**Kick-off: sampling rover with arm and claw**

Our survey crews take loose rock from old tunnels where nobody should stand under the roof. They need a small wheeled rover, driven by radio from a safe place within sight, that picks up a sample with a claw on an arm and brings it back. We will build one a year for our own use.

**Getting there**
- Folded, it fits 650 mm long, 650 mm wide and 450 mm high. One person carries it: 6.5 kg at most.
- It turns round in a 900 mm passage.
- It drives at 1 m/s or more on the level and climbs 25°.
- Standing on flat ground, it clears 40 mm stones between its wheels. With one wheel on a 60 mm stone, all its wheels stay on the ground.

**Sampling**
- It lifts 50 g with the arm stretched out level.
- It grips pieces up to 45 mm across.
- It reaches the floor 100 mm ahead of the front wheels.

**Running**
- One hour on a charge, at an average of 45 W. The battery is changed on site without tools.
- Tunnels are dusty and the roof drips. There is no standing water.
- One outside switch cuts all drives. The rover must also stop if the radio link is lost.
- Crews will add lamps and instruments later, so leave plenty of fixing points.

**Making it**
This is a middle-priced tool: buy what is sold ready-made, but don't save on what could strand the rover. Our workshop does sheet metal and light machining. We won't pay for moulds or dies for a single machine, and one technician assembles it with hand tools.

The designer's answer:

**What the tunnel asks of the wheels**

I work with 5.5 kg, or 54 N. On a 25° slope, with a tenth of the weight as rolling drag, the wheels must push 28 N. On 137 mm tyres that is 28 / 4 × 0.0685 = 0.48 N m a wheel. As the hardest landing I take all 54 N on one wheel.

Turning in 900 mm rules out steered front wheels on a simple linkage. Driving the two sides at different speeds turns the rover on the spot, but drags the tyres sideways. With a wheelbase of 343 mm, a track of 484 mm and a friction of 0.8, that takes 54 × 0.8 × 171/242 / 4 × 0.0685 = 0.52 N m a wheel.

Six wheels would ride better, but each corner with motor, wheel and links weighs about 0.7 kg. Two more bring the rover near 7 kg, over the limit. I take four.

**Keeping four wheels on uneven ground**

A rigid frame with one wheel on a 60 mm stone stands on three. Each wheel therefore gets its own springing. A single swinging arm is simplest, but over the full travel it would tilt the wheel by 42°. Four equal beams at each corner form two parallelograms and keep the wheel upright.

The beams are 117.4 mm between pivots and slope 21.5° at rest. A bought model-car damper, 77 to 114 mm between eyes, ends the travel both ways. The wheel can rise 70 mm and drop 10 mm or more. The short drop is deliberate: a skid turn can't jack the rover up far.

The spring is 1.3 mm wire with 14 coils, 0.73 N/mm. At rest it is squeezed from 87 to about 60 mm and gives 19 N. Its lever is 45 mm against the wheel's 109 mm, so it carries 8 N, a quarter of the sprung 3.3 kg. A 60 mm stone shifts only about 3 N between wheels, so none lifts.

Beams are 6 × 7 mm 6061-T6. In the hard landing the section at the shock's hole sees 54 × 48.9 / 44.3 = 60 MPa in bending. They swing on stainless bushes that the locknuts clamp, so a tight nut doesn't bind the joint.

**A spine that is already full of holes**

A folded sheet tub would need every hole settled first, and every later lamp drilled in. Bought aluminium pattern channel has holes along its whole length. Two channels, stacked open side to open side, make one closed spine. There are two spines, with the battery between them. With one channel instead of two, the gusset for the shock's upper eye would stand 58 mm above its screws' middle instead of 20 mm.

No spanner reaches inside a closed spine. Tapped connectors join the halves, and tapped plates bonded inside take the deck, boxes and tray.

**Driving the wheels**

A 12 V gearmotor gives 313 rpm and 2.9 N m at stall. I count a quarter, 0.7 N m, as lasting, which covers the slope or the turn, but not both at once. Its free speed is 2.2 m/s. The gearbox's own bearings carry the wheel; the maker must confirm their side load. In the hard landing the 6 mm shaft is stressed to about 90 MPa where its flat begins (54 N × 31.5 mm on about 19 mm³).

**An arm sized from the shoulder down**

Six hobby servos move base, shoulder, elbow, wrist pitch, wrist roll and claw. Stretched level with 50 g at 366 mm, the shoulder holds 9.81 × (0.05 × 0.053 + 0.11 × 0.14 + 0.15 × 0.223 + 0.13 × 0.29 + 0.05 × 0.366) = 1.05 N m, from estimated masses. A third of stall torque is taken as lasting.

| Joint | Needed, N m | Lasting, N m |
|---|---|---|
| Shoulder | 1.05 | 1.3 |
| Elbow | 0.58 | 0.67 |
| Wrist pitch | under 0.25 | 0.36 |

A 2 N m servo at the shoulder would last at only 0.67 N m, so that joint gets the 3.9 N m type. The pitch joints have a ball bearing opposite the horn.

The arm hangs on the two ears of the base cradle. In 2 mm aluminium with 7.8 mm ears, a shoulder stall would give 3,900 / 5.9 = 660 MPa. The base cradle is therefore 3 mm S355 with 10.3 mm ears: 3,900 / 20.7 = 188 MPa, against a yield of 355. The other cradles stay 2 mm aluminium.

**A claw that stays parallel**

Fingers on plain pivots would squeeze a stone out at the tips. Here each finger hangs on a 32 mm crank and an equal idler, so it stays parallel. Two toothed sectors link the sides, and they open 2 × 32 × sin 60° = 55 mm. The servo's current is to be held at 0.7 A, about 0.3 N m. That gives 0.3 / (2 × 0.032) = 4.7 N a finger when nearly shut. At a friction of 0.3 the two hold 2 × 0.3 × 4.7 = 2.8 N, ample for a 0.5 N stone.

**Making one of everything**

Flat pieces are laser-cut from plate or sheet, with holes tapped or reamed where they matter. Brackets are bent. Bushes, spacers and wheel adapters are turned. Rims, motor caps, boxes and lids are printed in nylon powder, which needs no mould and allows bosses, leaning walls and cable saddles in one piece. The arm's stand is plywood; its two spacers are bare and must be varnished against drips.

**Power, leads and drips**

An hour at 45 W needs 45 Wh; the 11.1 V, 5 Ah pack holds 55. With everything stalled it gives about 90 A, so the main switch is a 100 A type in the plus lead, behind a 60 A fuse. One box holds the switch and controller, the other the two motor driver boards. The potted 6 V servo regulator hangs below in open air to cool.

Lids have foam gaskets, and leads enter through glands or closed, slit grommets. Exposed leads that pass a side wall's grommet are tied down behind it, so a snag doesn't pull on a plug. Motor leads run inside the spines. Servo leads hang in loops between ties, long enough for every pose.

**Putting it together and keeping it running**

Each side frame of a corner is built alone, where a straight driver reaches its pivot screws. The corners go on the lower channel before the upper one closes the spine. The closed spines go on the tray. Deck, boxes, shocks and wheels follow, then the arm from its base outward. The battery is held by two hook-and-loop straps and one plug, and slides out to the rear over the tray's lip.

**Check against the brief**

- Folded size: met. About 550 mm long over the loose leads, 544 mm wide (561 mm with the beams level), 395 mm high.
- Mass: estimated at 5.5 kg without the brakes, which leaves 1 kg for them; to be weighed.
- Turning in 900 mm: met, about 740 mm.
- 1 m/s and 25°: motors sufficient, with 2 m/s free on 11.1 V and, at 6.5 kg, 0.48 × 6.5 / 5.5 = 0.57 of 0.7 N m; grip to be tested.
- 40 mm stones: met, 48 mm under the motors. Fully compressed, the belly comes down to about 18 mm.
- 60 mm stone under one wheel: met by calculation.
- 50 g stretched out: met by calculation, with little in hand at the elbow: 0.09 N m before the leads' weight, so a long hold has to be tested.
- 45 mm pieces: met, 55 mm. A solid stone of that size weighs about 120 g, so it may be lifted only with the arm drawn in.
- Floor reach: met, about 150 mm ahead of the tyres.
- One hour: 1.2 h by calculation without the brakes, for which 55 − 45 = 10 Wh are left; to be tested with them. A pack worn below 45 / 55 = 82% misses the hour and must be replaced.
- Battery change without tools: met. Each spare pack is fitted with its own fuse and plug beforehand.
- Dust and drips: to be tested on the boxes, battery, fuse and plug; missed for motors and servos, which are unsealed. Sealed servos of the same size and torque must replace these, and each motor needs a closed cover over its vents and brush windows, with its temperature then tested.
- Switch: met. Loss of radio: missed. The motor bridges are off unless the controller holds them on, but its program is still to be written and tested. With the bridges off, 23 − 5 = 18 N still pull the rover down a 25° slope, and only gear friction holds it. The gearmotors need spring-applied brakes, released only while the link is alive and the switch is on; their weight, length and current have to be worked out.
- Fixing points: met on spines and deck. On a closed spine, the nut for a new screw has to go in through a neighbouring 12.7 mm hole.
- No moulds or dies: met. Price: not costed.
- One technician with hand tools: not shown until a trial build. The workshop must press in the three clinch nuts first.
- Radio from a safe place: range to be tested in a tunnel.

Still open: the arm has no brakes and sags when switched off, so it needs a balance spring or a rest that catches it. The turret rests on its servo's bearings alone; these must be proved under the 3.9 N m of a shoulder stall, or a turntable bearing added. The servo leads' loops can snag. That could strand the rover, so here the brief is missed. Elastic cord must draw them against the arm; its pull has to be checked against the elbow's small reserve. The wheels have no encoders, so the rover can't measure its path, which the brief doesn't ask.

The model that follows doesn't yet have the brakes, the sealing, the cord, or the arm's spring or rest. All four must be in before the rover is released for tunnel work.

design.py (build123d, millimetres) builds the pieces and their assembly, and ends with product, the parts list, where each made piece names the folder of its shop programs. Its other words: bodies: what moves as one, the first standing still; joins: how the copies of a body hold; joints: a tree, each at 0 in the pose drawn; flexible: thin and springy; stops: copies that meet at the end of a range; loops: pins that close a linkage; couples: gears, screws, belts and cables; rolls: how it runs on the floor; springs: their two ends; cables: drawn only; order: each copy with the way it comes from, and how far; show: about six seconds of the product at work; along: threaded on before the wire is fixed; yearly: how many are made in a year; spec: the ratings, loads, sizes and flows of such a product; drives: what moves each axis; tools: tool points with their payload. Part 1 of 4:

FILE: design.py
"""Four-wheel sampling rover with a six-servo arm and claw. X forward, Y left, Z up."""
from functools import cache
from math import acos, atan2, cos, degrees, hypot, pi, radians, sin, sqrt, tan

from build123d import *


# ---------------------------------------------------------------- fasteners
M3, M4, M6 = 3, 4, 6
M3_CLEAR, M3_CLOSE, M3_CORE = 3.4, 3.2, 2.5
WASHER_T, NUT_H, LOCKNUT_H = 0.5, 2.4, 4
LEAD_IN = 0.4

# ---------------------------------------------------------------- spines and deck
CHANNEL_L, CHANNEL, CHANNEL_WALL, CHANNEL_R = 457.2, 38.1, 2.3, 2
PITCH, BIG_HOLE, SMALL_HOLE, BIG_HOLES = 19.05, 12.7, 3.6, 23
RING_R = 9.78  # eight holes on the 0.770 in circle
RING_XY, WIDE_XY = RING_R / sqrt(2), PITCH / sqrt(2)  # the diagonal holes of the 0.770 in and 1.5 in circles
SPINE_Y = 3 * PITCH
OUTER_WALL, INNER_WALL = SPINE_Y + CHANNEL / 2, SPINE_Y - CHANNEL / 2
CONNECTOR_X, CONNECTOR_L, CONNECTOR_H, CONNECTOR_T = 4 * PITCH, 36, 20, 4  # inside the spine
NUT_PLATE, NUT_PLATE_T = 21, 4  # bonded inside the spine
SEAM_TO_HOLE = CHANNEL / 2 - WIDE_XY
SHEET_T, BEND_R = 2, 2
DECK_X, DECK_L, DECK_W, DECK_R = 8 * PITCH, 6 * PITCH, 8 * PITCH, 2
BATTERY_L, BATTERY_W, BATTERY_H, PAD_T = 155, 49, 26, 1.5
FUSE_L, FUSE_W, FUSE_H, FUSE_Y = 60, 20, 16, -8  # the main fuse's holder, on the battery
TRAY_X, TRAY_L, TRAY_PLATE_X, TRAY_LIP_W, TRAY_LIP_H, TRAY_PLAY = -7 * PITCH, 151, 4 * PITCH, 40, 13, 0.5
STRAP_X, STRAP_W, STRAP_T = 40, 16, 1.2

# ---------------------------------------------------------------- suspension
CORNER_X = 9 * PITCH
MOUNT_X = 2 * PITCH - WIDE_XY  # each side of the corner's middle
MOUNT_T, MOUNT_H, MOUNT_WAIST, MOUNT_EAR, PIVOT_OUT = 6, 35, 6, 4, 9.5
MOUNT_TAP, MOUNT_DRILL = 5, 5.9
BEAM_W, BEAM_H, BEAM_HOLES, PIVOT_BORE, PIVOT_PLAY = 6, 7, 13, 4.5, 0.15
PIVOT_BUSH_D, PIVOT_BUSH_L, PIVOT_FLANGE_D, PIVOT_FLANGE_T, PIVOT_LEAD, BUSH_HOLE = PIVOT_BORE - 0.05, BEAM_W + 2 * PIVOT_PLAY, 7, 0.5, 0.3, 3.1
BEAM_L = (BEAM_HOLES - 1) * RING_R
BEAM_X = MOUNT_X + MOUNT_T / 2 + PIVOT_FLANGE_T + PIVOT_PLAY  # the beam's inner face
SAG = 21.5  # the beams' slope under the rover's weight
PLATE_W, PLATE_H, PLATE_T, PLATE_R = 60, 38, 4, 1
GUSSET_X = CHANNEL_L / 2 - SEAM_TO_HOLE
GUSSET_OUT, GUSSET_UP, GUSSET_NOSE, GUSSET_FOOT = 23, 20, 4, 8  # the pivot, from the middle of the upper channel's wall
SHOCK_HOLE = 7 * RING_R  # the sixth hole from the wheel

# ---------------------------------------------------------------- shocks, measured from the upper eye
SHOCK_MIN, SHOCK_STROKE = 77, 37  # fully out, it stops the beams at 28 degrees: a skid turn lifts the rover 12 mm at most
EYE_D, EYE_W, EYE_SHANK, EYE_L, EYE_STUD, EYE_TAP = 10.5, 4, 6, 12, 7.5, 8  # an M3 ball end
BALL_D, BALL_W, BALL_NECK, BALL_FLANGE_D, BALL_FLANGE_T = 6.8, 8, 4.4, 6, 1
STANDOFF_D, STANDOFF_L = 7, 6
CAP_D, CAP_END, BODY_D, BODY_END, NOSE_D, NOSE_END = 13.5, 17, 12, 59, 9, 63
COLLAR_D, COLLAR_L, COLLAR_END = 16.5, 4, 37
CAP_FLATS, KNURLS, KNURL_DEPTH = 12.5, 18, 0.3
ROD_D, ROD_L = 4, 45
BODY_BORE, BORE_TOP, PISTON_L, ROD_PLAY = 9, 14.5, 3, 0.08
PERCH_D, PERCH_PILOT, PERCH_WEB, PERCH_SEAT, PERCH_RIM, PERCH_L, PERCH_TAIL = 17, 12.6, 2, 2.5, 1.5, 7.5, 8.5
SPRING_D, SPRING_WIRE, SPRING_COILS, SPRING_FREE = 15.5, 1.3, 14, 87  # 0.73 N/mm; its 19 N carry a quarter of the sprung 3.3 kg
BORE_FLOOR = SHOCK_MIN + SHOCK_STROKE - EYE_L - PERCH_WEB - ROD_L

# ---------------------------------------------------------------- wheel drive
GEARBOX_D, GEARBOX_L, PILOT_D, PILOT_L, MOTOR_PCD = 32, 29, 20, 2, 26
CAN_D, CAN_END, FLUX_RING_D, FLUX_RING_END = 35.5, 86, 37, 71
SHAFT_D, SHAFT_L, SHAFT_FLAT = 6, 20, 2.5
VENTS, VENT_W, VENT_L, BRUSH_WINDOW_D, BRUSH_WINDOW_AT, END_BELL_L = 6, 3, 1.5, 6, 80, 1.5
MOTOR_TAB_Y, MOTOR_TAB_W, MOTOR_TAB_T, MOTOR_TAB_L, MOTOR_TAB_EYE = 13, 4.8, 0.5, 6, 1.8  # the leads are soldered into the tabs' eyes; the plus tab is on +y
MOTOR_CAP_D, MOTOR_CAP_L, MOTOR_CAP_END, MOTOR_LEAD_AT, MOTOR_LEAD_UP = 38.2, 24, 1.5, 18.5, 25
MOTOR_CAP_R = 7
MOTOR_CAP_BORE, CAP_JAW_D, CAP_JAW_L, CAP_SLOT, CAP_SLIT, CAP_SLIT_L, CAP_TIE_AT = CAN_D + 0.5, CAN_D - 0.3, 6, 6.5, 1.5, 20, 2
ADAPTER_AT, ADAPTER_D, ADAPTER_L, ADAPTER_HUB, ADAPTER_NECK, ADAPTER_BORE_L = 7, 16, 27, 14, 14, 14
HEX_AF, HEX_L, HEX_PLAY, SET_SCREWS_AT, SET_SCREW_L = 12, 6.5, 0.2, (3.8, 10), 5  # the 12 mm model-wheel hexagon
WHEEL_AT = 37.5  # the wheel's middle plane, from the gearbox face
RIM_D, RIM_W, RIM_WALL, RIM_FLANGE_D, RIM_FLANGE_T = 56, 42, 2, 61, 2.5
RIM_WEB, RIM_HUB_D, RIM_SOCKET, RIM_HOLES, RIM_HOLE_D, RIM_HOLE_R = 4, 20, 6, 9, 7.5, 16.5
TYRE_D, TYRE_W, TYRE_WALL, LUG_H, TREAD_REPEATS, TYRE_SEAM = 137, 57, 2.2, 3.5, 9, 0.8
BEAD_RIB_R, BEAD_RIB_Z, BEAD_RIB_D = 34, 23.5, 2

# ---------------------------------------------------------------- boxes
BOX_XS = (-8 * PITCH - RING_XY, -2 * PITCH - RING_XY)
BOX_TOP, BOX_FOOT, BOX_H, BOX_WALL, BOX_R = 112, 107, 54, 3, 5
PAD_W, LUG_Y, LUG_T, LUG_END = 30, SPINE_Y + RING_XY, 3.5, 7
LID, LID_T, LID_SCREW, LID_BOSS_D, LID_PAD_D, LID_PILOT = 113, 4, 49, 9, 7, 2.8
GASKET_T, GASKET_GAP, RIB_T, RIB_DOWN = 3, 2, 2.5, 4
GLAND_D, GLAND_BORE, GLAND_SEAT_D, GLAND_SEAT_L, GLAND_Z, GLAND_CAP_AF = 16, 10, 24, 4.5, 38, 19
GLAND_NUT_AF, GLAND_NUT_H, INSERT_D, INSERT_AT, INSERT_L = 19, 2.8, 10.7, 16, 8
GROMMET_HOLE, CHANNEL_GROMMET_BORE, GROMMET_LIP, GROMMET_RIM, GROMMET_SLIT = 18, 10, 3, 1.5, 0.1  # the hole passes an XT60 plug
ANCHOR_W, ANCHOR_SADDLE, ANCHOR_BAR, ANCHOR_ROOT, ANCHOR_FOOT, ANCHOR_NEAR, ANCHOR_FAR = 8, 4.5, 3, 11, 15.5, 5, 10.5  # from a port's axis and the wall's outer face
ANCHOR_SLOT = (2, 3)
REAR_GLAND_Y, FRONT_GLAND_Y = 30, 12
SWITCH_Z, SWITCH_W, SWITCH_H, SWITCH_DEPTH, SWITCH_WALL = 33, 36, 30, 20, 5.5  # the switch is on the rear wall, its studs above the board's parts
SWITCH_BUSH, SWITCH_BUSH_L, SWITCH_FLAT, SWITCH_NUT_AF, SWITCH_NUT_H, SWITCH_KEY_L = 20, 10, 9, 24, 3, 9
STUD_Y, STUD_L, STUD_SEAT_D, STUD_SEAT_L, STUD_NUT_AF, STUD_NUT_H, STUD_WASHER_D = 8, 9, 10, 2, 10, 5.2, 12
TERMINAL_D, TERMINAL_T, TERMINAL_BARREL, INPUT_TERMINAL, OUTPUT_TERMINAL = 11, 1.1, 7, (3.6, 14), (4.5, 17)  # DIN 46234 for 6 and 10 mm2: bore, and length from the stud
BOOT_D, BOOT_H, BOOT_MOUTH, BOOT_GRIP, BOOT_WALL, BOOT_BORE, BOOT_L = 14, 12.5, 11.2, 10.4, 1, 9, 18
SPLICE_D, SPLICE_MOUTH, SPLICE_STOP, SPLICE_LAP, SHRINK_WALL = 11, 9.1, 1, 5.5, 1  # its barrels are those of the two terminals; the shrink tube laps the leads' jackets
SPLICE_L = 2 * (SPLICE_LAP + TERMINAL_BARREL) + SPLICE_STOP
# a port: its wall, its place across and up, its turn, and its bundle
REAR_PORTS = {"power": (180, 34, 33, -90, "Power"), "servos": (90, -30, 39, 0, "Servo"), "battery": (90, 26, 39, 0, "Battery"), "link": (0, 0, 39, 0, "Power")}
FRONT_PORTS = {"power": (0, -34, 34, 0, "Power"), "motors": (0, -11, 30, 0, "Motor"), "signals": (90, 31.5, 39, 0, "Signal"), "link": (180, 0, 39, 0, "Power")}
FLOOR_PORTS = {"regulator in": (-33, -26), "regulator out": (-33, 26)}
BOARD_T, BOARD_Z, BOARD_BOSS_D, BOARD_HOLE, BOARD_PILOT, BOARD_EDGE, BOARD_R = 1.6, 10.5, 7, 3.2, 2.3, 4, 2
CONTROL_L, CONTROL_W, CONTROL_X = 60, 88, 15
DRIVER_L, DRIVER_W, DRIVER_Y = 86, 45, 23.5
REGULATOR_L, REGULATOR_W, REGULATOR_H, REGULATOR_X, REGULATOR_EAR_Y, REGULATOR_EAR_T, REGULATOR_BOSS_Z = 56, 38, 16, 18, 24, 2.5, 7.5  # under the rear box, in open air
CONTROL_PLUGS = {"supply": (14, -39), "regulator in": (-16.8, -39.5), "regulator out": (-25.5, 28), "right": (-9, -9.3), "left": (-25.5, 13.5),
                 "enable right": (-13.5, -1.5), "enable left": (-4.5, -1.5)}
SERVO_PLUGS = [(x, y) for y in (37.5, 17) for x in (-13.5, 0, 13.5)]
DRIVER_PLUGS = {"supply": (37, 0), "front": (10.5, -17), "rear": (-10.5, -17), "signals": (0, 18), "enable": (-24, 18)}
PLUG_L, PLUG_W, PLUG_T, PLUG_PITCH, XT60_PITCH, XT30_PITCH = 42, 21, 10, 11, 7.2, 5  # the battery's plug is an XT90
MAIN_WIRE, HEAVY_WIRE, MOTOR_WIRE, SERVO_WIRE = 5.5, 4.2, 2.6, 2.2  # silicone wire of 5.3, 3.3 and 1.3 mm2; flat servo lead of 3 x 0.35 mm2
SIGNAL_WIRE, ENABLE_WIRE, LEAD_WEB = 2.6, 1.6, 0.5
COIL_R, COIL_CORD, COIL_TURNS, TIE_W, TIE_T, TIE_REACH, WRAP_D, WRAP_BORE, WRAP_L = 19, 5.5, 3, 2.5, 1, 21.5, 10.5, 6.6, 34

# ---------------------------------------------------------------- arm; a servo's output axis is z, its case runs along x
SERVO_L, SERVO_W, SERVO_H, SERVO_MID, SERVO_SEAMS = 40, 20, 36.5, 10, (7, 23)
MG996R_L, MG996R_W = 40.7, 19.7  # the longest of the standard cases
FLANGE_Z, FLANGE_T, FLANGE_L, FLANGE_PITCH, FLANGE_ACROSS = 26.5, 2.5, 54, 48, 10
SERVO_BOSS_TOP, SPLINE_D, SPLINE_TOP, SPLINE_TEETH = 38.5, 5.9, 42, 25
HORN_D, HORN_T, HORN_HUB_D, HORN_FOOT, HORN_TOP, HORN_RECESS, HORN_R = 20, 2.5, 9, 39, 45, 1.8, 7
HORN_XY, BRACKET_BORE, BEARING_SEAT = HORN_R / sqrt(2), 8, 7.99
U_W, U_REACH, U_LOW, U_MID_HOLE = 25, 52.5, -8, 32  # U_LOW: the inner face of the leg on the bearing's side
U_MID = (HORN_TOP + U_LOW) / 2
BEARING_W, BEARING_FLANGE_D, BEARING_FLANGE_T, CLINCH_D, CLINCH_H = 4, 9.5, 0.9, 4.2, 1.5
CRADLE_SIDE, CRADLE_TOP, CRADLE_LIP, CRADLE_FLOOR_L, CRADLE_L, CRADLE_EAR_W, CRADLE_WING = 16, 30, -10, 37, 57, 7.8, 5
CRADLE_BOTTOM = U_LOW - SHEET_T - BEARING_FLANGE_T + BEARING_W + CLINCH_H
CRADLE_EAR_IN, CRADLE_FLOOR_END = CRADLE_L / 2 - CRADLE_EAR_W, CRADLE_LIP - 0.5
CRADLE_PIVOT = (SERVO_MID, U_MID - 2 * HORN_XY)  # the side plate's middle hole, as x and z
CRADLE_OUTER = (SERVO_MID + 2 * HORN_XY, U_MID)
BASE_T, BASE_BEND_R, BASE_L, BASE_SIDE = 3, 6, 62, 19  # the base cradle's ears bear the whole arm: 190 MPa at the screws when the shoulder stalls
BASE_BOTTOM, BASE_FLOOR_END = CRADLE_BOTTOM + SHEET_T - BASE_T, CRADLE_LIP - 1.5
FOREARM_L = 98
ARM_X, RISER_L, RISER_W, RISER_Y, RISER_PLATE_T, RISER_SPACER_T, RISER_INSET = 9 * PITCH, 43, 58, -8, 6, 4, 2.5
RISER_BOLTS = [(x, y) for x in (-HORN_R, HORN_R) for y in (0, -2 * SERVO_MID)]
RISER_H = 3 * RISER_PLATE_T + 2 * RISER_SPACER_T
BASE_ANGLE, SHOULDER_ANGLE, ELBOW_ANGLE, WRIST_ANGLE, ROLL_ANGLE, CLAW_ANGLE = -4, 168, -89, -82, 3, 17

# ---------------------------------------------------------------- claw; x from the roll horn's face, z from the base plate's middle
MODULE, TEETH, SECTOR_TEETH, BACKLASH = 1.5, 19, 7, 0.3
GEAR_X, GEAR_Y = 26, MODULE * TEETH / 2
CRANK_L, CRANK_W, IDLER_X, IDLER_Y, IDLER_W, IDLER_EYE = 32, 9, 47, 5, 3.5, 8
CLAW_OPEN, FINGER_TIP, FINGER_PAD, FINGER_W = 60, 112, 9, 9.5
BUSH_D, BUSH_BORE, BUSH_SEAT_D, BUSH_SEAT_L, BUSH_L, BUSH_LEAD = 4.45, 4.5, 7, 3, 2.1, 0.2
HORN_PILOT = HORN_HUB_D + 0.1  # the horn's hub runs in the base plate, which sets the sectors' centre distance
LINK_Z = SHEET_T / 2 + BUSH_SEAT_L
SPACER_D, SPACER_L = 5.5, HORN_TOP - FLANGE_Z - FLANGE_T - LINK_Z - SHEET_T / 2
WRIST_T, WRIST_FOOT, WRIST_W, WRIST_ROUND, WRIST_SCREW_X, WRIST_SCREW_Y = 1.5, 11, 18, 6, 7.5, 5

# ---------------------------------------------------------------- heights and lengths that follow from the above
AXLE_Z = TYRE_D / 2
LOWER_Z = AXLE_Z + BEAM_L * sin(radians(SAG))
UPPER_Z = LOWER_Z + CHANNEL
TOP_Z = UPPER_Z + CHANNEL / 2
PLATE_Y = OUTER_WALL + 2 * PIVOT_OUT + BEAM_L * cos(radians(SAG))
EYE_OFFSET = (MOUNT_T + BALL_W) / 2
EYE_OUT, EYE_UP = GUSSET_OUT - PIVOT_OUT, CHANNEL + GUSSET_UP + WIDE_XY  # the upper eye, from the lower beam's pivot
SHOCK_L = hypot(SHOCK_HOLE * cos(radians(SAG)) - EYE_OUT, SHOCK_HOLE * sin(radians(SAG)) + EYE_UP)
SPRING_L = SHOCK_L - EYE_L - PERCH_WEB + PERCH_SEAT - COLLAR_END

UP = (Align.CENTER, Align.CENTER, Align.MIN)
DOWN = (Align.CENTER, Align.CENTER, Align.MAX)


def slope_at(length):
    """The beams' slope when the shock is so long."""
    reach = hypot(EYE_OUT, EYE_UP)
    return degrees(acos((reach**2 + SHOCK_HOLE**2 - length**2) / (2 * reach * SHOCK_HOLE)) - atan2(EYE_UP, EYE_OUT))


def polar(r, angle):
    return r * cos(radians(angle)), r * sin(radians(angle))


def corners(x, y):
    return [(-x, -y), (x, -y), (x, y), (-x, y)]


def horn_holes(angle=0):
    return [polar(HORN_R, angle + 90 * k) for k in range(4)]


def half_section(points):
    """A turned piece's half section, from (diameter, z) corners."""
    with BuildSketch(Plane.XZ) as section:
        with BuildLine():
            Polyline([(d / 2, z) for d, z in points], close=True)
        make_face()
    return section.sketch


def rim_of(part, d, z):
    """The circular edge of that diameter at that height."""
    return [e for e in part.edges().filter_by(GeomType.CIRCLE) if abs(2 * e.radius - d) < 0.01 and abs(e.arc_center.Z - z) < 0.01]


def pierced(outline, holes):
    """An outline with round holes, given as (x, y, diameter)."""
    rims = [Wire.make_circle(d / 2, Plane((x, y, 0))) for x, y, d in holes]
    return Face(outline.faces()[0].outer_wire(), rims)


# ================================================================ spines
BIG_XS = [(k - BIG_HOLES // 2) * PITCH for k in range(BIG_HOLES)]
HOLE_GROUP = [(PITCH / 2, 0), (0, RING_R), (0, -RING_R), *corners(RING_XY, RING_XY), *corners(WIDE_XY, WIDE_XY)]
CHANNEL_HOLES = [(x, 0, BIG_HOLE) for x in BIG_XS] + [(BIG_XS[0] - PITCH / 2, 0, SMALL_HOLE)] + [(x + u, v, SMALL_HOLE) for x in BIG_XS for u, v in HOLE_GROUP]


@cache
def make_channel():
    """Along x, about the middle of its section; the web is at the bottom."""
    half, inside = CHANNEL / 2, CHANNEL / 2 - CHANNEL_WALL
    wall = pierced(Face.make_rect(CHANNEL_L, 2 * inside), CHANNEL_HOLES)
    with BuildPart() as channel:
        with BuildSketch(Plane.YZ):
            with Locations(*corners(half - CHANNEL_WALL / 2, half - CHANNEL_WALL / 2)):
                edges = Rectangle(CHANNEL_WALL, CHANNEL_WALL)
            fillet([v for v in edges.vertices() if v.Y < 0.01 - half and abs(v.X) > half - 0.01], CHANNEL_R)
        extrude(amount=CHANNEL_L / 2, both=True)
        walls = [Plane.XY.offset(-half) * wall, Plane.XZ.offset(inside) * wall, Plane.XZ.offset(-half) * wall]
        add([Solid.extrude(face, way * CHANNEL_WALL) for face, way in zip(walls, (Vector(0, 0, 1), Vector(0, -1, 0), Vector(0, -1, 0)))])
    return channel.part


CONNECTOR_HOLES = corners(WIDE_XY, SEAM_TO_HOLE)


@cache
def make_connector():
    with BuildPart() as connector:
        with BuildSketch():
            RectangleRounded(CONNECTOR_L, CONNECTOR_H, 2)
            with Locations(*CONNECTOR_HOLES):
                Circle(M3 / 2, mode=Mode.SUBTRACT)
        extrude(amount=CONNECTOR_T)
    return connector.part


NUT_PLATE_HOLES = corners(RING_XY, RING_XY)


@cache
def make_nut_plate():
    """It lies behind a large hole of the channel, and puts a thread behind the four diagonal holes round it."""
    with BuildPart() as plate:
        with BuildSketch():
            RectangleRounded(NUT_PLATE, NUT_PLATE, 2)
            Circle(BIG_HOLE / 2, mode=Mode.SUBTRACT)
            with Locations(*NUT_PLATE_HOLES):
                Circle(M3 / 2, mode=Mode.SUBTRACT)
        extrude(amount=NUT_PLATE_T)
    return plate.part


DECK_SCREWS = corners(2 * PITCH + RING_XY, SPINE_Y + RING_XY) + corners(2 * PITCH - RING_XY, SPINE_Y - RING_XY)


def deck_holes():
    big = [(2 * PITCH * i, PITCH * j) for i in (-1, 0, 1) for j in (-3, -1, 1, 3)]
    group = [*(polar(RING_R, 45 * k) for k in range(8)), *corners(WIDE_XY, WIDE_XY), *(polar(PITCH, 90 * k) for k in range(4)), *corners(PITCH, PITCH), *corners(PITCH, PITCH / 2), *corners(PITCH / 2, PITCH)]
    small = {(round(x + u, 3), round(y + v, 3)) for x, y in big for u, v in group}
    bolts = [(ARM_X - DECK_X + x, y) for x, y in RISER_BOLTS]
    small = [(x, y) for x, y in sorted(small) if abs(x) < DECK_L / 2 - SMALL_HOLE and abs(y) < DECK_W / 2 - SMALL_HOLE]
    small = [(x, y) for x, y in small if all(hypot(x - u, y - v) > SMALL_HOLE + SHEET_T for u, v in bolts)]
    return [(x, y, BIG_HOLE) for x, y in big] + [(x, y, SMALL_HOLE) for x, y in small + bolts]


@cache
def make_deck():
    with BuildSketch() as outline:
        RectangleRounded(DECK_L, DECK_W, DECK_R)
    with BuildPart() as deck:
        extrude(pierced(outline.sketch, deck_holes()), amount=SHEET_T, dir=(0, 0, 1))
    return deck.part


def bent_section(points, thickness, radius):
    """A strip of one thickness along the points of its middle line, with round bends."""
    with BuildSketch() as section:
        with BuildLine():
            FilletPolyline(points, radius=radius + thickness / 2)
        trace(line_width=thickness)
    return section.sketch


STRAP_SLOTS = corners(STRAP_X, (BATTERY_W + STRAP_T) / 2)
STRAP_SLOT = (STRAP_W + 4, 3)
TRAY_SCREWS = corners(TRAY_PLATE_X - RING_XY, SPINE_Y - RING_XY)
TRAY_END = BATTERY_L / 2 + TRAY_PLAY + PAD_T + SHEET_T
LIP_PAD_H = TRAY_LIP_H - SHEET_T - BEND_R


@cache
def make_battery_tray():
    """It lies under both spines; a padded lip at each end stops the battery."""
    end = TRAY_END - SHEET_T / 2
    section = bent_section([(-end, TRAY_LIP_H), (-end, SHEET_T / 2), (end, SHEET_T / 2), (end, TRAY_LIP_H)], SHEET_T, BEND_R)
    with BuildPart() as tray:
        extrude(Plane.XZ * section, amount=TRAY_LIP_W / 2, both=True)
        fillet(tray.edges().filter_by(Axis.X).group_by(Axis.Z)[-1], 2)
        with BuildSketch():
            RectangleRounded(TRAY_L, 2 * SPINE_Y, 2)
            with Locations(*STRAP_SLOTS):
                SlotOverall(*STRAP_SLOT, mode=Mode.SUBTRACT)
            with Locations(*TRAY_SCREWS):
                Circle(SMALL_HOLE / 2, mode=Mode.SUBTRACT)
        extrude(amount=SHEET_T)
    return tray.part


@cache
def make_battery():
    with BuildPart() as battery:
        Box(BATTERY_L, BATTERY_W, BATTERY_H, align=UP)
        fillet(battery.edges().filter_by(Axis.X), 2)
    return battery.part


@cache
def make_main_fuse():
    """A covered holder for a bolt-down fuse; the leads enter its ends."""
    with BuildPart() as holder:
        Box(FUSE_L, FUSE_W, FUSE_H, align=UP)
        fillet(holder.edges().filter_by(Axis.X).group_by(Axis.Z)[-1], 3)
    return holder.part


@cache
def make_battery_pad():
    with BuildPart() as pad:
        with BuildSketch():
            RectangleRounded(BATTERY_L, BATTERY_W, 2)
        extrude(amount=PAD_T)
    return pad.part


@cache
def make_lip_pad():
    with BuildPart() as pad:
        with BuildSketch():
            RectangleRounded(TRAY_LIP_W, LIP_PAD_H, 2)
        extrude(amount=PAD_T)
    return pad.part


@cache
def make_strap():
    """Round the battery and the tray's floor; z = 0 is the floor's underside."""
    high = BATTERY_H + PAD_T + SHEET_T
    with BuildPart() as strap:
        with BuildSketch(Plane.YZ):
            with Locations((0, high / 2)):
                RectangleRounded(BATTERY_W + 2 * STRAP_T, high + 2 * STRAP_T, STRAP_T + 0.5)
                RectangleRounded(BATTERY_W, high, 0.5, mode=Mode.SUBTRACT)
        extrude(amount=STRAP_W / 2, both=True)
    return strap.part


# ================================================================ suspension
def tapped_from_back(heights):
    """Blind M3 holes in the face x = 0 of a block that stands on z = 0."""
    hole = half_section([(0, 0), (M3, 0), (M3, MOUNT_TAP), (M3_CORE, MOUNT_TAP), (M3_CORE, MOUNT_DRILL), (0, MOUNT_DRILL + 0.3 * M3_CORE)])
    with BuildPart() as tool:
        revolve(hole, Axis.Z)
    return [Location((0, y, MOUNT_T / 2), (0, 90, 0)) * tool.part for y in heights]


@cache
def make_pivot_mount():
    """Its back is x = 0; the two pivots lie along z."""
    holes = tapped_from_back((-WIDE_XY, WIDE_XY))
    depth, inner = PIVOT_OUT + MOUNT_EAR, 2 * WIDE_XY - MOUNT_H / 2
    with BuildPart() as mount:
        with BuildSketch() as outline:
            Rectangle(depth, MOUNT_H, align=(Align.MIN, Align.CENTER))
            fillet(outline.vertices().group_by(Axis.X)[-1], 1)
            with Locations((MOUNT_WAIST + inner, 0)):
                Circle(inner, mode=Mode.SUBTRACT)
            with Locations((PIVOT_OUT, -WIDE_XY), (PIVOT_OUT, WIDE_XY)):
                Circle(M3 / 2, mode=Mode.SUBTRACT)
        extrude(amount=MOUNT_T)
        add(holes, mode=Mode.SUBTRACT)
    return mount.part


@cache
def make_shock_mount():
    holes = tapped_from_back((-WIDE_XY, WIDE_XY))
    top, under = GUSSET_UP + GUSSET_NOSE, GUSSET_UP - GUSSET_NOSE
    with BuildPart() as mount:
        with BuildSketch() as outline:
            with BuildLine():
                Polyline((GUSSET_OUT, top), (0, top), (0, -MOUNT_H / 2), (GUSSET_FOOT, -MOUNT_H / 2), (GUSSET_OUT - 1.5 * GUSSET_NOSE, under), (GUSSET_OUT, under))
                ThreePointArc((GUSSET_OUT, under), (GUSSET_OUT + GUSSET_NOSE, GUSSET_UP), (GUSSET_OUT, top))
            make_face()
            fillet([v for v in outline.vertices() if abs(v.Y - under) < 0.01 and v.X < GUSSET_OUT - 1], 3.5)
            with Locations((GUSSET_OUT, GUSSET_UP)):
                Circle(M3 / 2, mode=Mode.SUBTRACT)
        extrude(amount=MOUNT_T, dir=(0, 0, 1))
        add(holes, mode=Mode.SUBTRACT)
    return mount.part


@cache
def make_beam():
    """From its inner pivot along x."""
    with BuildPart() as beam:
        with BuildSketch():
            with Locations((BEAM_L / 2, 0)):
                SlotCenterToCenter(BEAM_L, BEAM_H)
                with GridLocations(RING_R, 0, BEAM_HOLES - 2, 1):
                    Circle(M3_CLOSE / 2, mode=Mode.SUBTRACT)
                with GridLocations(BEAM_L, 0, 2, 1):
                    Circle(PIVOT_BORE / 2, mode=Mode.SUBTRACT)
        extrude(amount=BEAM_W)
    return beam.part


MOTOR_SCREWS = [polar(MOTOR_PCD / 2, 90 * k) for k in range(4)]
PLATE_HOLES = MOTOR_SCREWS + corners(MOUNT_X, WIDE_XY) + corners(WIDE_XY, WIDE_XY)


@cache
def make_motor_plate():
    with BuildPart() as plate:
        with BuildSketch():
            RectangleRounded(PLATE_W, PLATE_H, PLATE_R)
            Circle(PILOT_D / 2, mode=Mode.SUBTRACT)
            with Locations(*PLATE_HOLES):
                Circle(M3_CLEAR / 2, mode=Mode.SUBTRACT)
        extrude(amount=PLATE_T)
        chamfer(rim_of(plate, PILOT_D, 0), LEAD_IN)
    return plate.part


def sleeve(seat_d, seat_l, journal_d, journal_l, lead):
    """A pivot that its screw clamps: a seat from z = 0, then the journal."""
    with BuildPart() as part:
        Cylinder(seat_d / 2, seat_l, align=UP)
        Cylinder(journal_d / 2, seat_l + journal_l, align=UP)
        chamfer(part.edges().sort_by(Axis.Z)[-1], lead)
        Cylinder(BUSH_HOLE / 2, seat_l + journal_l, align=UP, mode=Mode.SUBTRACT)
    return part.part


@cache
def make_pivot_bush():
    return sleeve(PIVOT_FLANGE_D, PIVOT_FLANGE_T, PIVOT_BUSH_D, PIVOT_BUSH_L, PIVOT_LEAD)


@cache
def make_shock_standoff():
    with BuildPart() as standoff:
        Cylinder(STANDOFF_D / 2, STANDOFF_L, align=UP)
        Cylinder(M3_CLOSE / 2, STANDOFF_L, align=UP, mode=Mode.SUBTRACT)
    return standoff.part


# ================================================================ shocks
@cache
def make_shock_eye():
    """A ball end's housing: its ring lies about x, its shank points along z."""
    shank = half_section([(0, 0), (EYE_W - 0.4, 0), (EYE_W - 0.4, EYE_D / 2 - 1), (EYE_SHANK, EYE_D / 2 + 1), (EYE_SHANK, EYE_L), (0, EYE_L)])
    with BuildPart() as eye:
        revolve(shank, Axis.Z)
        Cylinder(EYE_D / 2, EYE_W, rotation=(0, 90, 0))
        Sphere(BALL_D / 2 + 0.02, rotation=(0, 90, 0), mode=Mode.SUBTRACT)
        with Locations((0, 0, EYE_L)):
            Cylinder(M3 / 2, EYE_TAP, align=DOWN, mode=Mode.SUBTRACT)
    return eye.part


@cache
def make_shock_ball():
    """About its centre; its flange seats toward -z."""
    with BuildPart() as ball:
        Sphere(BALL_D / 2)
        Cylinder(BALL_NECK / 2, BALL_W)
        with Locations((0, 0, -BALL_W / 2)):
            Cylinder(BALL_FLANGE_D / 2, BALL_FLANGE_T, align=UP)
        Cylinder(M3 / 2 + 0.03, BALL_W, mode=Mode.SUBTRACT)
    return ball.part


@cache
def make_shock_body():
    """The damper's fixed part, from the upper eye: stud, cap, tube, preload collar and rod guide."""
    stud, collar = EYE_L - EYE_STUD, COLLAR_END - COLLAR_L
    outside = [(0, stud), (M3, stud), (M3, EYE_L), (CAP_D - 2, EYE_L), (CAP_D, EYE_L + 1), (CAP_D, CAP_END), (BODY_D, CAP_END), (BODY_D, collar), (COLLAR_D - 1, collar), (COLLAR_D, collar + 0.5),
               (COLLAR_D, COLLAR_END), (BODY_D, COLLAR_END), (BODY_D, BODY_END), (NOSE_D, BODY_END + 1), (NOSE_D, NOSE_END)]
    inside = [(ROD_D + ROD_PLAY, NOSE_END), (ROD_D + ROD_PLAY, BORE_FLOOR), (BODY_BORE, BORE_FLOOR), (BODY_BORE, BORE_TOP), (0, BORE_TOP)]
    section = half_section(outside + inside)
    with BuildPart() as body:
        revolve(section, Axis.Z)
        with Locations((0, 0, EYE_L)), PolarLocations(CAP_FLATS / 2, 6):
            Box(CAP_D, CAP_D, CAP_END - EYE_L - 1, align=(Align.MIN, Align.CENTER, Align.MIN), mode=Mode.SUBTRACT)
        with Locations((0, 0, collar)), PolarLocations(COLLAR_D / 2, KNURLS):
            Box(2 * KNURL_DEPTH, 1, COLLAR_L, align=UP, mode=Mode.SUBTRACT)
    return body.part


@cache
def make_shock_rod():
    """The damper's moving part: the piston ends on z = 0, the perch seats on z = ROD_L."""
    with BuildPart() as rod:
        Cylinder((BODY_BORE - ROD_PLAY) / 2, PISTON_L, align=DOWN)
        Cylinder(ROD_D / 2, ROD_L, align=UP)
        Cylinder(M3 / 2, ROD_L + PERCH_WEB + EYE_STUD, align=UP)
    return rod.part


@cache
def make_spring_perch():
    section = half_section([(M3_CLOSE, 0), (PERCH_PILOT, 0), (PERCH_PILOT, PERCH_SEAT), (PERCH_D, PERCH_SEAT), (PERCH_D, PERCH_SEAT + PERCH_RIM), (PERCH_TAIL + 1, PERCH_L),
                            (EYE_SHANK + 0.5, PERCH_L), (EYE_SHANK + 0.5, PERCH_WEB), (M3_CLOSE, PERCH_WEB)])
    with BuildPart() as perch:
        revolve(section, Axis.Z)
    return perch.part


@cache
def make_shock_spring():
    with BuildPart() as spring:
        Cylinder(SPRING_D / 2, SPRING_L, align=UP)
        Cylinder(SPRING_D / 2 - SPRING_WIRE, SPRING_L, align=UP, mode=Mode.SUBTRACT)
    return spring.part


# ================================================================ wheel drive
@cache
def make_gearmotor():
    """The gearbox's face is z = 0; the shaft points along z."""
    neck = -GEARBOX_L
    section = half_section([(SHAFT_D + 0.04, PILOT_L), (PILOT_D - 0.04, PILOT_L), (PILOT_D - 0.04, 0), (GEARBOX_D, 0), (GEARBOX_D, neck + 4), (GEARBOX_D - 1, neck + 4), (GEARBOX_D - 1, neck + 3),
                            (GEARBOX_D + 1, neck + 3), (GEARBOX_D + 1, neck), (CAN_D - 3, neck), (CAN_D, neck - 1.5), (CAN_D, neck - 5), (FLUX_RING_D, neck - 5), (FLUX_RING_D, -FLUX_RING_END),
                            (CAN_D, -FLUX_RING_END), (CAN_D, -CAN_END), (10, -CAN_END), (10, -CAN_END - 3), (0, -CAN_END - 3), (0, -12), (SHAFT_D + 0.04, -12)])
    with BuildPart() as motor:
        revolve(section, Axis.Z)
        with Locations(*MOTOR_SCREWS):
            Cylinder(M3 / 2, 6, align=DOWN, mode=Mode.SUBTRACT)
        with BuildSketch(Plane.XY.offset(neck - 5)):  # the flux ring is a rolled strip with an open seam
            with Locations((0, CAN_D / 2)):
                Rectangle(1.2, 2, align=(Align.CENTER, Align.MIN))
        extrude(amount=neck - 5 + FLUX_RING_END, dir=(0, 0, -1), mode=Mode.SUBTRACT)
        with BuildSketch(Plane.XY.offset(neck - 5)):
            with PolarLocations(FLUX_RING_D / 2, 2):
                Rectangle(2, 5)
            Circle(CAN_D / 2, mode=Mode.SUBTRACT)
        extrude(amount=-2.5, mode=Mode.SUBTRACT)
        with Locations((0, 0, neck - 3)), PolarLocations(CAN_D / 2, VENTS, 30):
            Box(3, VENT_W, VENT_L, mode=Mode.SUBTRACT)
        with Locations((-CAN_D / 2, 0, -BRUSH_WINDOW_AT), (CAN_D / 2, 0, -BRUSH_WINDOW_AT)):
            Cylinder(BRUSH_WINDOW_D / 2, 4, rotation=(0, 90, 0), mode=Mode.SUBTRACT)
        with Locations((0, 0, -CAN_END)), PolarLocations(CAN_D / 2, 4, 45):  # where the can is staked over the end bell
            Box(2, VENT_W, END_BELL_L, align=UP, mode=Mode.SUBTRACT)
        with Locations((0, -MOTOR_TAB_Y, -CAN_END), (0, MOTOR_TAB_Y, -CAN_END)):
            Box(MOTOR_TAB_W, MOTOR_TAB_T, MOTOR_TAB_L, align=DOWN)
            with Locations((0, 0, CAN_END - FLUX_RING_END - MOTOR_LEAD_AT)):
                Cylinder(MOTOR_TAB_EYE / 2, MOTOR_TAB_T, rotation=(90, 0, 0), mode=Mode.SUBTRACT)
    return motor.part


@cache
def make_motor_shaft():
    with BuildPart() as shaft:
        with Locations((0, 0, -12)):
            Cylinder((SHAFT_D - 0.02) / 2, SHAFT_L + 12, align=UP)
        chamfer(shaft.edges().sort_by(Axis.Z)[-1], 0.4)
        with Locations((SHAFT_FLAT, 0, ADAPTER_AT - 1)):
            Box(SHAFT_D, SHAFT_D, SHAFT_L, align=(Align.MIN, Align.CENTER, Align.MIN), mode=Mode.SUBTRACT)
    return shaft.part


@cache
def make_motor_cap():
    """Its mouth is z = 0; the leads lie in the slot on +x; a tie draws its three jaws on to the motor."""
    with BuildPart() as hollow:
        with Locations((0, 0, CAP_JAW_L)):
            Cylinder(MOTOR_CAP_BORE / 2, MOTOR_CAP_L - MOTOR_CAP_END - CAP_JAW_L, align=UP)
        fillet(hollow.edges().sort_by(Axis.Z)[-1], MOTOR_CAP_R - MOTOR_CAP_END)
        Cylinder(CAP_JAW_D / 2, CAP_JAW_L, align=UP)
    with BuildPart() as cap:
        Cylinder(MOTOR_CAP_D / 2, MOTOR_CAP_L, align=UP)
        fillet(cap.edges().sort_by(Axis.Z)[-1], MOTOR_CAP_R)
        add(hollow.part, mode=Mode.SUBTRACT)
        chamfer(rim_of(cap, CAP_JAW_D, 0), LEAD_IN)
        for angle, width, length in ((0, CAP_SLOT, MOTOR_LEAD_AT + 3), (120, CAP_SLIT, CAP_SLIT_L), (240, CAP_SLIT, CAP_SLIT_L)):
            with BuildSketch(Plane.YZ.rotated((0, 0, angle))):
                SlotOverall(2 * length, width, rotation=90)
            extrude(amount=MOTOR_CAP_D, mode=Mode.SUBTRACT)
    return cap.part


@cache
def make_cap_tie():
    """Round the cap and over the two leads, which it relieves of pull."""
    r, hump = MOTOR_CAP_D / 2, FLUX_RING_D / 2 + MOTOR_WIRE
    with BuildPart() as tie:
        with BuildSketch():
            for grow, mode in ((TIE_T, Mode.ADD), (0, Mode.SUBTRACT)):
                Circle(r + grow, mode=mode)
                Polygon(polar(r + grow, -26), (hump + grow, -MOTOR_WIRE), (hump + grow, MOTOR_WIRE), polar(r + grow, 26), align=None, mode=mode)
                if grow:
                    with PolarLocations(r + 2.5, 1, 45):
                        Rectangle(4, 4.5)
                        Rectangle(TIE_T, 15, align=(Align.MIN, Align.MAX))  # its tail is cut off short of the beams
        extrude(amount=TIE_W / 2, both=True)
    return tie.part


@cache
def make_wheel_adapter():
    with BuildPart() as adapter:
        Cylinder(ADAPTER_D / 2, ADAPTER_HUB, align=UP)
        Cylinder(ADAPTER_NECK / 2, ADAPTER_L - HEX_L, align=UP)
        with BuildSketch(Plane.XY.offset(ADAPTER_L - HEX_L)):
            RegularPolygon(HEX_AF / 2, 6, major_radius=False)
        extrude(amount=HEX_L)
        Cylinder(SHAFT_D / 2, ADAPTER_BORE_L, align=UP, mode=Mode.SUBTRACT)
        Cylinder(M4 / 2, ADAPTER_L, align=UP, mode=Mode.SUBTRACT)
        chamfer(rim_of(adapter, SHAFT_D, 0), LEAD_IN)
        with Locations(*[Location((0, 0, z), (0, 90, 0)) for z in SET_SCREWS_AT]):
            Cylinder(M4 / 2, ADAPTER_D, align=UP, mode=Mode.SUBTRACT)
    return adapter.part


RIM_SEAT = ADAPTER_AT + ADAPTER_L - WHEEL_AT


@cache
def make_rim():
    """About the wheel's middle plane; +z is outboard."""
    edge, bore, face = RIM_W / 2, RIM_D - 2 * RIM_WALL, RIM_SEAT + RIM_WEB
    lip, mouth = edge + RIM_FLANGE_T, RIM_SEAT - RIM_SOCKET
    section = half_section([(M4 + 0.5, mouth), (RIM_HUB_D, mouth), (RIM_HUB_D, RIM_SEAT + 1), (bore, RIM_SEAT + 1), (bore, -lip), (RIM_FLANGE_D, -lip), (RIM_FLANGE_D, -edge), (RIM_D, -edge),
                            (RIM_D, edge), (RIM_FLANGE_D, edge), (RIM_FLANGE_D, lip), (bore + 2, lip), (bore, edge), (bore, 13), (bore - 6, 12), (bore - 8, face), (M4 + 0.5, face)])
    with BuildPart() as rim:
        revolve(section, Axis.Z)
        with BuildSketch(Plane.XY.offset(mouth)):
            RegularPolygon(HEX_AF / 2 + HEX_PLAY, 6, major_radius=False)
        extrude(amount=RIM_SOCKET, mode=Mode.SUBTRACT)
        chamfer([e for e in rim.edges().filter_by(GeomType.LINE) if abs(e.center().Z - mouth) < 0.01], 2 * LEAD_IN)
        with PolarLocations(RIM_HOLE_R, RIM_HOLES):
            Cylinder(RIM_HOLE_D / 2, RIM_W, mode=Mode.SUBTRACT)
        with Locations((0, 0, 13)), PolarLocations(bore / 2 - 1.6, 2 * RIM_HOLES):
            Cylinder(0.8, 2)
    return rim.part


def carcass(inset):
    """The tyre's section, so far inside its outer face."""
    crown, side, bead = TYRE_D / 2 - LUG_H - inset, TYRE_W / 2 - inset, RIM_W / 2 - 2 * inset
    with BuildSketch(Plane.XZ) as section:
        with BuildLine() as line:
            Polyline((RIM_D / 2, 0), (RIM_D / 2, bead), (RIM_FLANGE_D / 2, bead))
            ThreePointArc((RIM_FLANGE_D / 2, bead), (42, side - 1), (53, side))
            ThreePointArc((53, side), (crown - 4.7 + inset / 4, side - 3 + inset / 4), (crown - 1.5, side - 9.5 + inset))
            RadiusArc((crown - 1.5, side - 9.5 + inset), (crown, 0), 120)
            mirror(line.line, Plane.XZ)
        make_face()
    return section.sketch


LUG_SHAPES = {"block": [(-4.5, -5), (0, -4.2), (4.5, -5), (3.6, 0), (4.5, 5), (0, 4.2), (-4.5, 5), (-3.6, 0)],
              "shield": [(-3.5, 4.5), (-5, -2), (0, -5), (5, -2), (3.5, 4.5)],
              "arrow": [(-1.5, -5), (1.5, -5), (5, 4.5), (0, 3.5), (-5, 4.5)],
              "diamond": [(0, -5.5), (3.3, -1.5), (2.5, 3), (0, 5), (-2.5, 3), (-3.3, -1.5)]}
LUG_ROWS = [("block", 6, 0, 0), ("shield", 6, 0.5, 0), ("arrow", 17.5, 0.25, 1.2), ("diamond", 17.5, 0.75, 1.2)]  # shape, place across, place in a repeat, how much lower


def lug(shape, across, angle, lower):
    top = Plane((*polar(TYRE_D / 2 - lower, angle), across), x_dir=(*polar(1, angle + 90), 0), z_dir=(*polar(1, angle), 0))
    with BuildPart() as part:
        with BuildSketch(top):
            Polygon(*LUG_SHAPES[shape], align=None)
        extrude(amount=LUG_H + 1.6 + lower / 2, dir=-top.z_dir)
        with BuildSketch(top):
            Rectangle(2.4, 4.4)
        extrude(amount=-1.5, mode=Mode.SUBTRACT)
    return part.part


@cache
def make_tyre():
    outside, inside, step = carcass(0), carcass(TYRE_WALL), 360 / TREAD_REPEATS
    with BuildPart() as bar:
        with BuildSketch(Plane.XZ):
            Polygon((48, 27.3), (56, 26.8), (61, 22.5), (64.5, 23.5), (62.5, 28), (57.5, 30.2), (48, 29.3), align=None)
        extrude(amount=2.5, both=True)
    repeat = [bar.part] + [lug(shape, across, phase * step, lower) for shape, across, phase, lower in LUG_ROWS]
    one_side = [Rot(0, 0, k * step) * part for k in range(TREAD_REPEATS) for part in repeat]
    with BuildPart() as tyre:
        revolve(outside, Axis.Z)
        Cylinder(TYRE_D / 2 - LUG_H + TYRE_SEAM / 2, TYRE_SEAM)  # the mould's seam
        Cylinder(RIM_D / 2, TYRE_SEAM, mode=Mode.SUBTRACT)
        with Locations((0, 0, -BEAD_RIB_Z), (0, 0, BEAD_RIB_Z)):
            Torus(BEAD_RIB_R, BEAD_RIB_D / 2)
        revolve(inside, Axis.Z, mode=Mode.SUBTRACT)
        add(one_side + [Rot(0, 0, step / 4) * Rot(180, 0, 0) * part for part in one_side], clean=False)
    return tyre.part


@cache
def make_tyre_foam():
    section = carcass(TYRE_WALL)
    with BuildPart() as foam:
        revolve(section, Axis.Z)
    return foam.part


# ================================================================ boxes
def board_holes(length, width, x=0, y=0):
    return [(x + u, y + v) for u, v in corners(length / 2 - BOARD_EDGE, width / 2 - BOARD_EDGE)]


def wall_at(height):
    """Half the box's outer width at a height."""
    return (BOX_FOOT + (BOX_TOP - BOX_FOOT) * height / BOX_H) / 2


def port(wall, across, height, out=None):
    """A place on the wall that faces that way; z points out of the box."""
    return Rot(0, 0, wall) * Location((wall_at(height) if out is None else out, across, height), (0, 90, 0))


BOX_LEAN = degrees(atan2((BOX_TOP - BOX_FOOT) / 2, BOX_H))


def grommet_seat(wall, across, height, turn, _bundle):
    """Square to the leaning wall; x points to the port's anchor."""
    return port(wall, across, height) * Rot(0, BOX_LEAN, 0) * Rot(0, 0, turn)


def stacked(*rows):
    """Leads in rows of (diameter, count) on an anchor's saddle, as (x, y, diameter) in the order of the grommet's slit."""
    leads, floor = [], ANCHOR_SADDLE
    for level, (d, count) in enumerate(rows):
        leads += [(floor - d / 2, (-1) ** level * (k - (count - 1) / 2) * (d + LEAD_WEB), d) for k in range(count)]
        floor -= d + LEAD_WEB
    return leads


BUNDLES = {"Power": stacked((HEAVY_WIRE, 1), (HEAVY_WIRE, 1)), "Battery": stacked((MAIN_WIRE, 2), (SIGNAL_WIRE, 1)), "Servo": stacked((SERVO_WIRE, 3), (SERVO_WIRE, 3), (SIGNAL_WIRE, 1)),
           "Motor": stacked((MOTOR_WIRE, 2), (MOTOR_WIRE, 2)), "Signal": stacked((SIGNAL_WIRE, 2), (ENABLE_WIRE, 2)),
           "Regulator": [(0, side * XT30_PITCH / 2, MOTOR_WIRE) for side in (-1, 1)],
           "Rear gland": [(side * ENABLE_WIRE, 0, ENABLE_WIRE) for side in (-1, 1)], "Front gland": [(x, y, MOTOR_WIRE) for x, y in corners(*[(MOTOR_WIRE + LEAD_WEB) / 2] * 2)]}
ANCHOR_MID = (ANCHOR_NEAR + ANCHOR_FAR) / 2


@cache
def tie_anchor():
    """A saddle behind a grommet, with a slot for the tie that holds the leads on it."""
    with BuildPart() as anchor:
        with BuildSketch(Plane.XZ):
            Polygon((ANCHOR_SADDLE, -ANCHOR_FAR), (ANCHOR_FOOT, -ANCHOR_FAR), (ANCHOR_FOOT, -BOX_WALL / 2), (ANCHOR_ROOT, -BOX_WALL / 2), (ANCHOR_ROOT, -ANCHOR_NEAR), (ANCHOR_SADDLE, -ANCHOR_NEAR), align=None)
            with Locations((ANCHOR_SADDLE + ANCHOR_BAR, -ANCHOR_MID)):
                Rectangle(*ANCHOR_SLOT, align=(Align.MIN, Align.CENTER), mode=Mode.SUBTRACT)
        extrude(amount=ANCHOR_W / 2, both=True)
    return anchor.part

def box(bosses, ports, gland):
    """It keeps off dust and drips. Every wall port has an anchor but the link, whose leads go straight into the other box."""
    lean, anchors = -BOX_LEAN, [grommet_seat(*where) * tie_anchor() for name, where in ports.items() if name != "link"]
    with BuildPart() as shell:
        with BuildSketch():
            RectangleRounded(BOX_FOOT, BOX_FOOT, BOX_R - (BOX_TOP - BOX_FOOT) / 2)
        extrude(amount=BOX_H, taper=lean)
        Box(PAD_W, BOX_TOP + 1, BOX_H - 1, align=UP)
        with BuildSketch() as lugs:
            Polygon((-PAD_W / 2, BOX_TOP / 2), (-LUG_END, LUG_Y + LUG_END), (LUG_END, LUG_Y + LUG_END), (PAD_W / 2, BOX_TOP / 2), align=None)
            fillet(lugs.vertices().group_by(Axis.Y)[-1], 4)
            with Locations((0, LUG_Y)):
                Circle(2, mode=Mode.SUBTRACT)
            mirror(about=Plane.XZ)
        extrude(amount=LUG_T, dir=(0, 0, 1))
        with BuildSketch(Plane.XY.offset(BOX_WALL)):
            RectangleRounded(2 * (wall_at(BOX_WALL) - BOX_WALL), 2 * (wall_at(BOX_WALL) - BOX_WALL), 1)
        extrude(amount=BOX_H, taper=lean, mode=Mode.SUBTRACT)
        with Locations(*corners(LID_SCREW + 0.5, LID_SCREW + 0.5)):
            with Locations((0, 0, BOX_WALL)):
                Box(LID_BOSS_D - 2, LID_BOSS_D - 2, BOX_H - BOX_WALL, align=UP)
        with Locations(*[(x, y, BOX_H) for x, y in corners(LID_SCREW, LID_SCREW)]):
            Cylinder(LID_BOSS_D / 2, BOX_H - BOX_WALL, align=DOWN)
            Cylinder(LID_PILOT / 2, 12, align=DOWN, mode=Mode.SUBTRACT)
        with Locations(*[(x, y, BOARD_Z) for x, y in bosses]):
            Cylinder(BOARD_BOSS_D / 2, BOARD_Z - BOX_WALL, align=DOWN)
            Cylinder(BOARD_PILOT / 2, BOARD_Z - 1.8, align=DOWN, mode=Mode.SUBTRACT)
        with Locations(gland):
            Cylinder(GLAND_SEAT_D / 2, GLAND_SEAT_L, align=DOWN)
            Cylinder(GLAND_D / 2 + 0.2, GLAND_SEAT_L, align=DOWN, mode=Mode.SUBTRACT)
        with Locations(*[grommet_seat(*where) for where in ports.values()]):
            Cylinder(GROMMET_HOLE / 2, 4 * BOX_WALL, mode=Mode.SUBTRACT)
        add(anchors)
    return shell.part


REAR_GLAND = port(180, -REAR_GLAND_Y, GLAND_Z, BOX_TOP / 2)
FRONT_GLAND = port(0, FRONT_GLAND_Y, GLAND_Z, BOX_TOP / 2)
SWITCH_SEAT = port(180, 0, SWITCH_Z, BOX_TOP / 2)
CONTROL_SCREWS = board_holes(CONTROL_L, CONTROL_W, x=CONTROL_X)
DRIVER_SCREWS = board_holes(DRIVER_L, DRIVER_W, y=-DRIVER_Y) + board_holes(DRIVER_L, DRIVER_W, y=DRIVER_Y)
REGULATOR_EARS = [(0, -REGULATOR_EAR_Y), (0, REGULATOR_EAR_Y)]


def switch_bush(play):
    """The flat keeps the switch from turning with its key."""
    with BuildSketch() as section:
        Circle(SWITCH_BUSH / 2 + play)
        with Locations((SWITCH_FLAT + play, 0)):
            Rectangle(SWITCH_BUSH, SWITCH_BUSH, align=(Align.MIN, Align.CENTER), mode=Mode.SUBTRACT)
    return section.sketch


@cache
def make_control_box():
    shell, hole = box(CONTROL_SCREWS, REAR_PORTS, REAR_GLAND), SWITCH_SEAT * switch_bush(0.2)
    with BuildPart() as control:
        add(shell)
        with Locations(SWITCH_SEAT):
            Cylinder(SWITCH_NUT_AF / 2 + 3, SWITCH_WALL, align=DOWN)
        extrude(hole, amount=SWITCH_WALL, both=True, mode=Mode.SUBTRACT)
        with Locations(*FLOOR_PORTS.values()):
            Cylinder(GROMMET_HOLE / 2, BOX_WALL, align=UP, mode=Mode.SUBTRACT)
        with Locations((REGULATOR_X, 0)), Locations(*REGULATOR_EARS):
            Cylinder(BOARD_BOSS_D / 2, REGULATOR_BOSS_Z, align=UP)
            Cylinder(BOARD_PILOT / 2, REGULATOR_BOSS_Z, align=UP, mode=Mode.SUBTRACT)
    return control.part


@cache
def make_driver_box():
    return box(DRIVER_SCREWS, FRONT_PORTS, FRONT_GLAND)


@cache
def make_lid():
    """Its four pads stand on z = 0 and limit the gasket's squeeze."""
    top = GASKET_GAP + LID_T
    with BuildPart() as lid:
        with BuildSketch(Plane.XY.offset(GASKET_GAP)):
            RectangleRounded(LID, LID, BOX_R + 0.5)
        extrude(amount=LID_T)
        fillet(lid.edges().group_by(Axis.Z)[-1], 1.5)
        with BuildSketch(Plane.XY.offset(GASKET_GAP)):
            Rectangle(BOX_TOP - 2 * BOX_WALL - 1, BOX_TOP - 2 * BOX_WALL - 1)
            with Locations(*corners(LID_SCREW, LID_SCREW)):
                Circle(LID_PAD_D, mode=Mode.SUBTRACT)
        extrude(amount=LID_T - BOX_WALL, mode=Mode.SUBTRACT)
        with Locations((0, 0, -RIB_DOWN)), PolarLocations(wall_at(BOX_H - RIB_DOWN) - BOX_WALL - 0.5 - RIB_T / 2, 4):
            Box(RIB_T, 2 * (LID_SCREW - LID_PAD_D - 1), RIB_DOWN + top - BOX_WALL, align=UP)  # ribs locate it, and keep it flat between the screws
        with Locations(*corners(LID_SCREW, LID_SCREW)):
            Cylinder(LID_PAD_D / 2, GASKET_GAP, align=UP)
            Cylinder(2, top, align=UP, mode=Mode.SUBTRACT)
    return lid.part


@cache
def make_lid_gasket():
    with BuildPart() as gasket:
        with BuildSketch():
            RectangleRounded(BOX_TOP, BOX_TOP, BOX_R)
            with BuildSketch(mode=Mode.SUBTRACT):
                Rectangle(BOX_TOP - 2 * BOX_WALL, BOX_TOP - 2 * BOX_WALL)
                with Locations(*corners(LID_SCREW, LID_SCREW)):
                    Circle(LID_PAD_D - 0.5, mode=Mode.SUBTRACT)
            with Locations(*corners(LID_SCREW, LID_SCREW)):
                Circle(LID_PAD_D / 2 + 0.25, mode=Mode.SUBTRACT)
        extrude(amount=GASKET_T)
    return gasket.part


def board(length, width):
    with BuildPart() as bare:
        with BuildSketch():
            RectangleRounded(length, width, BOARD_R)
            with Locations(*board_holes(length, width)):
                Circle(BOARD_HOLE / 2, mode=Mode.SUBTRACT)
        extrude(amount=BOARD_T)
    return bare.part


@cache
def make_controller_board():
    return board(CONTROL_L, CONTROL_W)


@cache
def make_driver_board():
    return board(DRIVER_L, DRIVER_W)


@cache
def make_regulator():
    """A potted module in a finned case; its back is z = 0."""
    with BuildPart() as regulator:
        Box(REGULATOR_L, REGULATOR_W, REGULATOR_H, align=UP)
        with Locations((0, 0, REGULATOR_H)), GridLocations(0, 4.5, 1, 8):
            Box(REGULATOR_L, 2.5, 4, align=DOWN, mode=Mode.SUBTRACT)
        with BuildSketch():
            SlotCenterToCenter(2 * REGULATOR_EAR_Y, 10, rotation=90)
            with Locations(*REGULATOR_EARS):
                Circle(M3_CLEAR / 2, mode=Mode.SUBTRACT)
        extrude(amount=REGULATOR_EAR_T)
    return regulator.part


STUD_SEAT_Z = -SWITCH_DEPTH - STUD_SEAT_L


@cache
def make_main_switch():
    """Its body bears on z = 0; the bush and key point along z, the two studs the other way. It breaks the plus lead, so no bare minus lies near them."""
    bush = switch_bush(0)
    with BuildPart() as switch:
        with BuildSketch():
            RectangleRounded(SWITCH_H, SWITCH_W, 5)
        extrude(amount=-SWITCH_DEPTH)
        extrude(bush, amount=SWITCH_BUSH_L)
        with BuildSketch(Plane.XY.offset(SWITCH_BUSH_L)):
            SlotOverall(17, 5)
        extrude(amount=SWITCH_KEY_L)
        with Locations((0, -STUD_Y, STUD_SEAT_Z), (0, STUD_Y, STUD_SEAT_Z)):
            Cylinder(STUD_SEAT_D / 2, STUD_SEAT_L, align=UP)
            Cylinder(M6 / 2, STUD_L, align=DOWN)
    return switch.part


@cache
def make_ring_terminal(bore, length):
    """Its ring lies on z = 0; the barrel, with the strands crimped in it, points along x."""
    r = bore / 2 + TERMINAL_T
    with BuildPart() as terminal:
        with BuildSketch():
            Circle(TERMINAL_D / 2)
            Rectangle(length - TERMINAL_BARREL / 2, bore, align=(Align.MIN, Align.CENTER))
            Circle(M6 / 2 + 0.25, mode=Mode.SUBTRACT)
        extrude(amount=TERMINAL_T)
        with BuildSketch(Plane.YZ.offset(length)):
            with Locations((0, r)):
                Circle(r)
        extrude(amount=-TERMINAL_BARREL)
    return terminal.part


@cache
def make_terminal_boot():
    """Its mouth is z = 0, on the switch's back. The hood is stretched over nut and washer, and the sleeve along x covers the terminal's barrel."""
    washer_top, sleeve_r = STUD_SEAT_L + TERMINAL_T + WASHER_T, BOOT_BORE / 2 + BOOT_WALL
    with BuildPart() as boot:
        Cylinder(BOOT_D / 2, BOOT_H, align=UP)
        fillet(boot.edges().sort_by(Axis.Z)[-1], BOOT_WALL)
        for r, mode in ((sleeve_r, Mode.ADD), (BOOT_BORE / 2, Mode.SUBTRACT)):
            with BuildSketch(Plane.YZ):
                with Locations((0, sleeve_r + 0.1)):
                    Circle(r)
            extrude(amount=BOOT_L, mode=mode)
        Cylinder(BOOT_MOUTH / 2, washer_top, align=UP, mode=Mode.SUBTRACT)
        Cylinder(BOOT_GRIP / 2, BOOT_H - BOOT_WALL, align=UP, mode=Mode.SUBTRACT)
    return boot.part
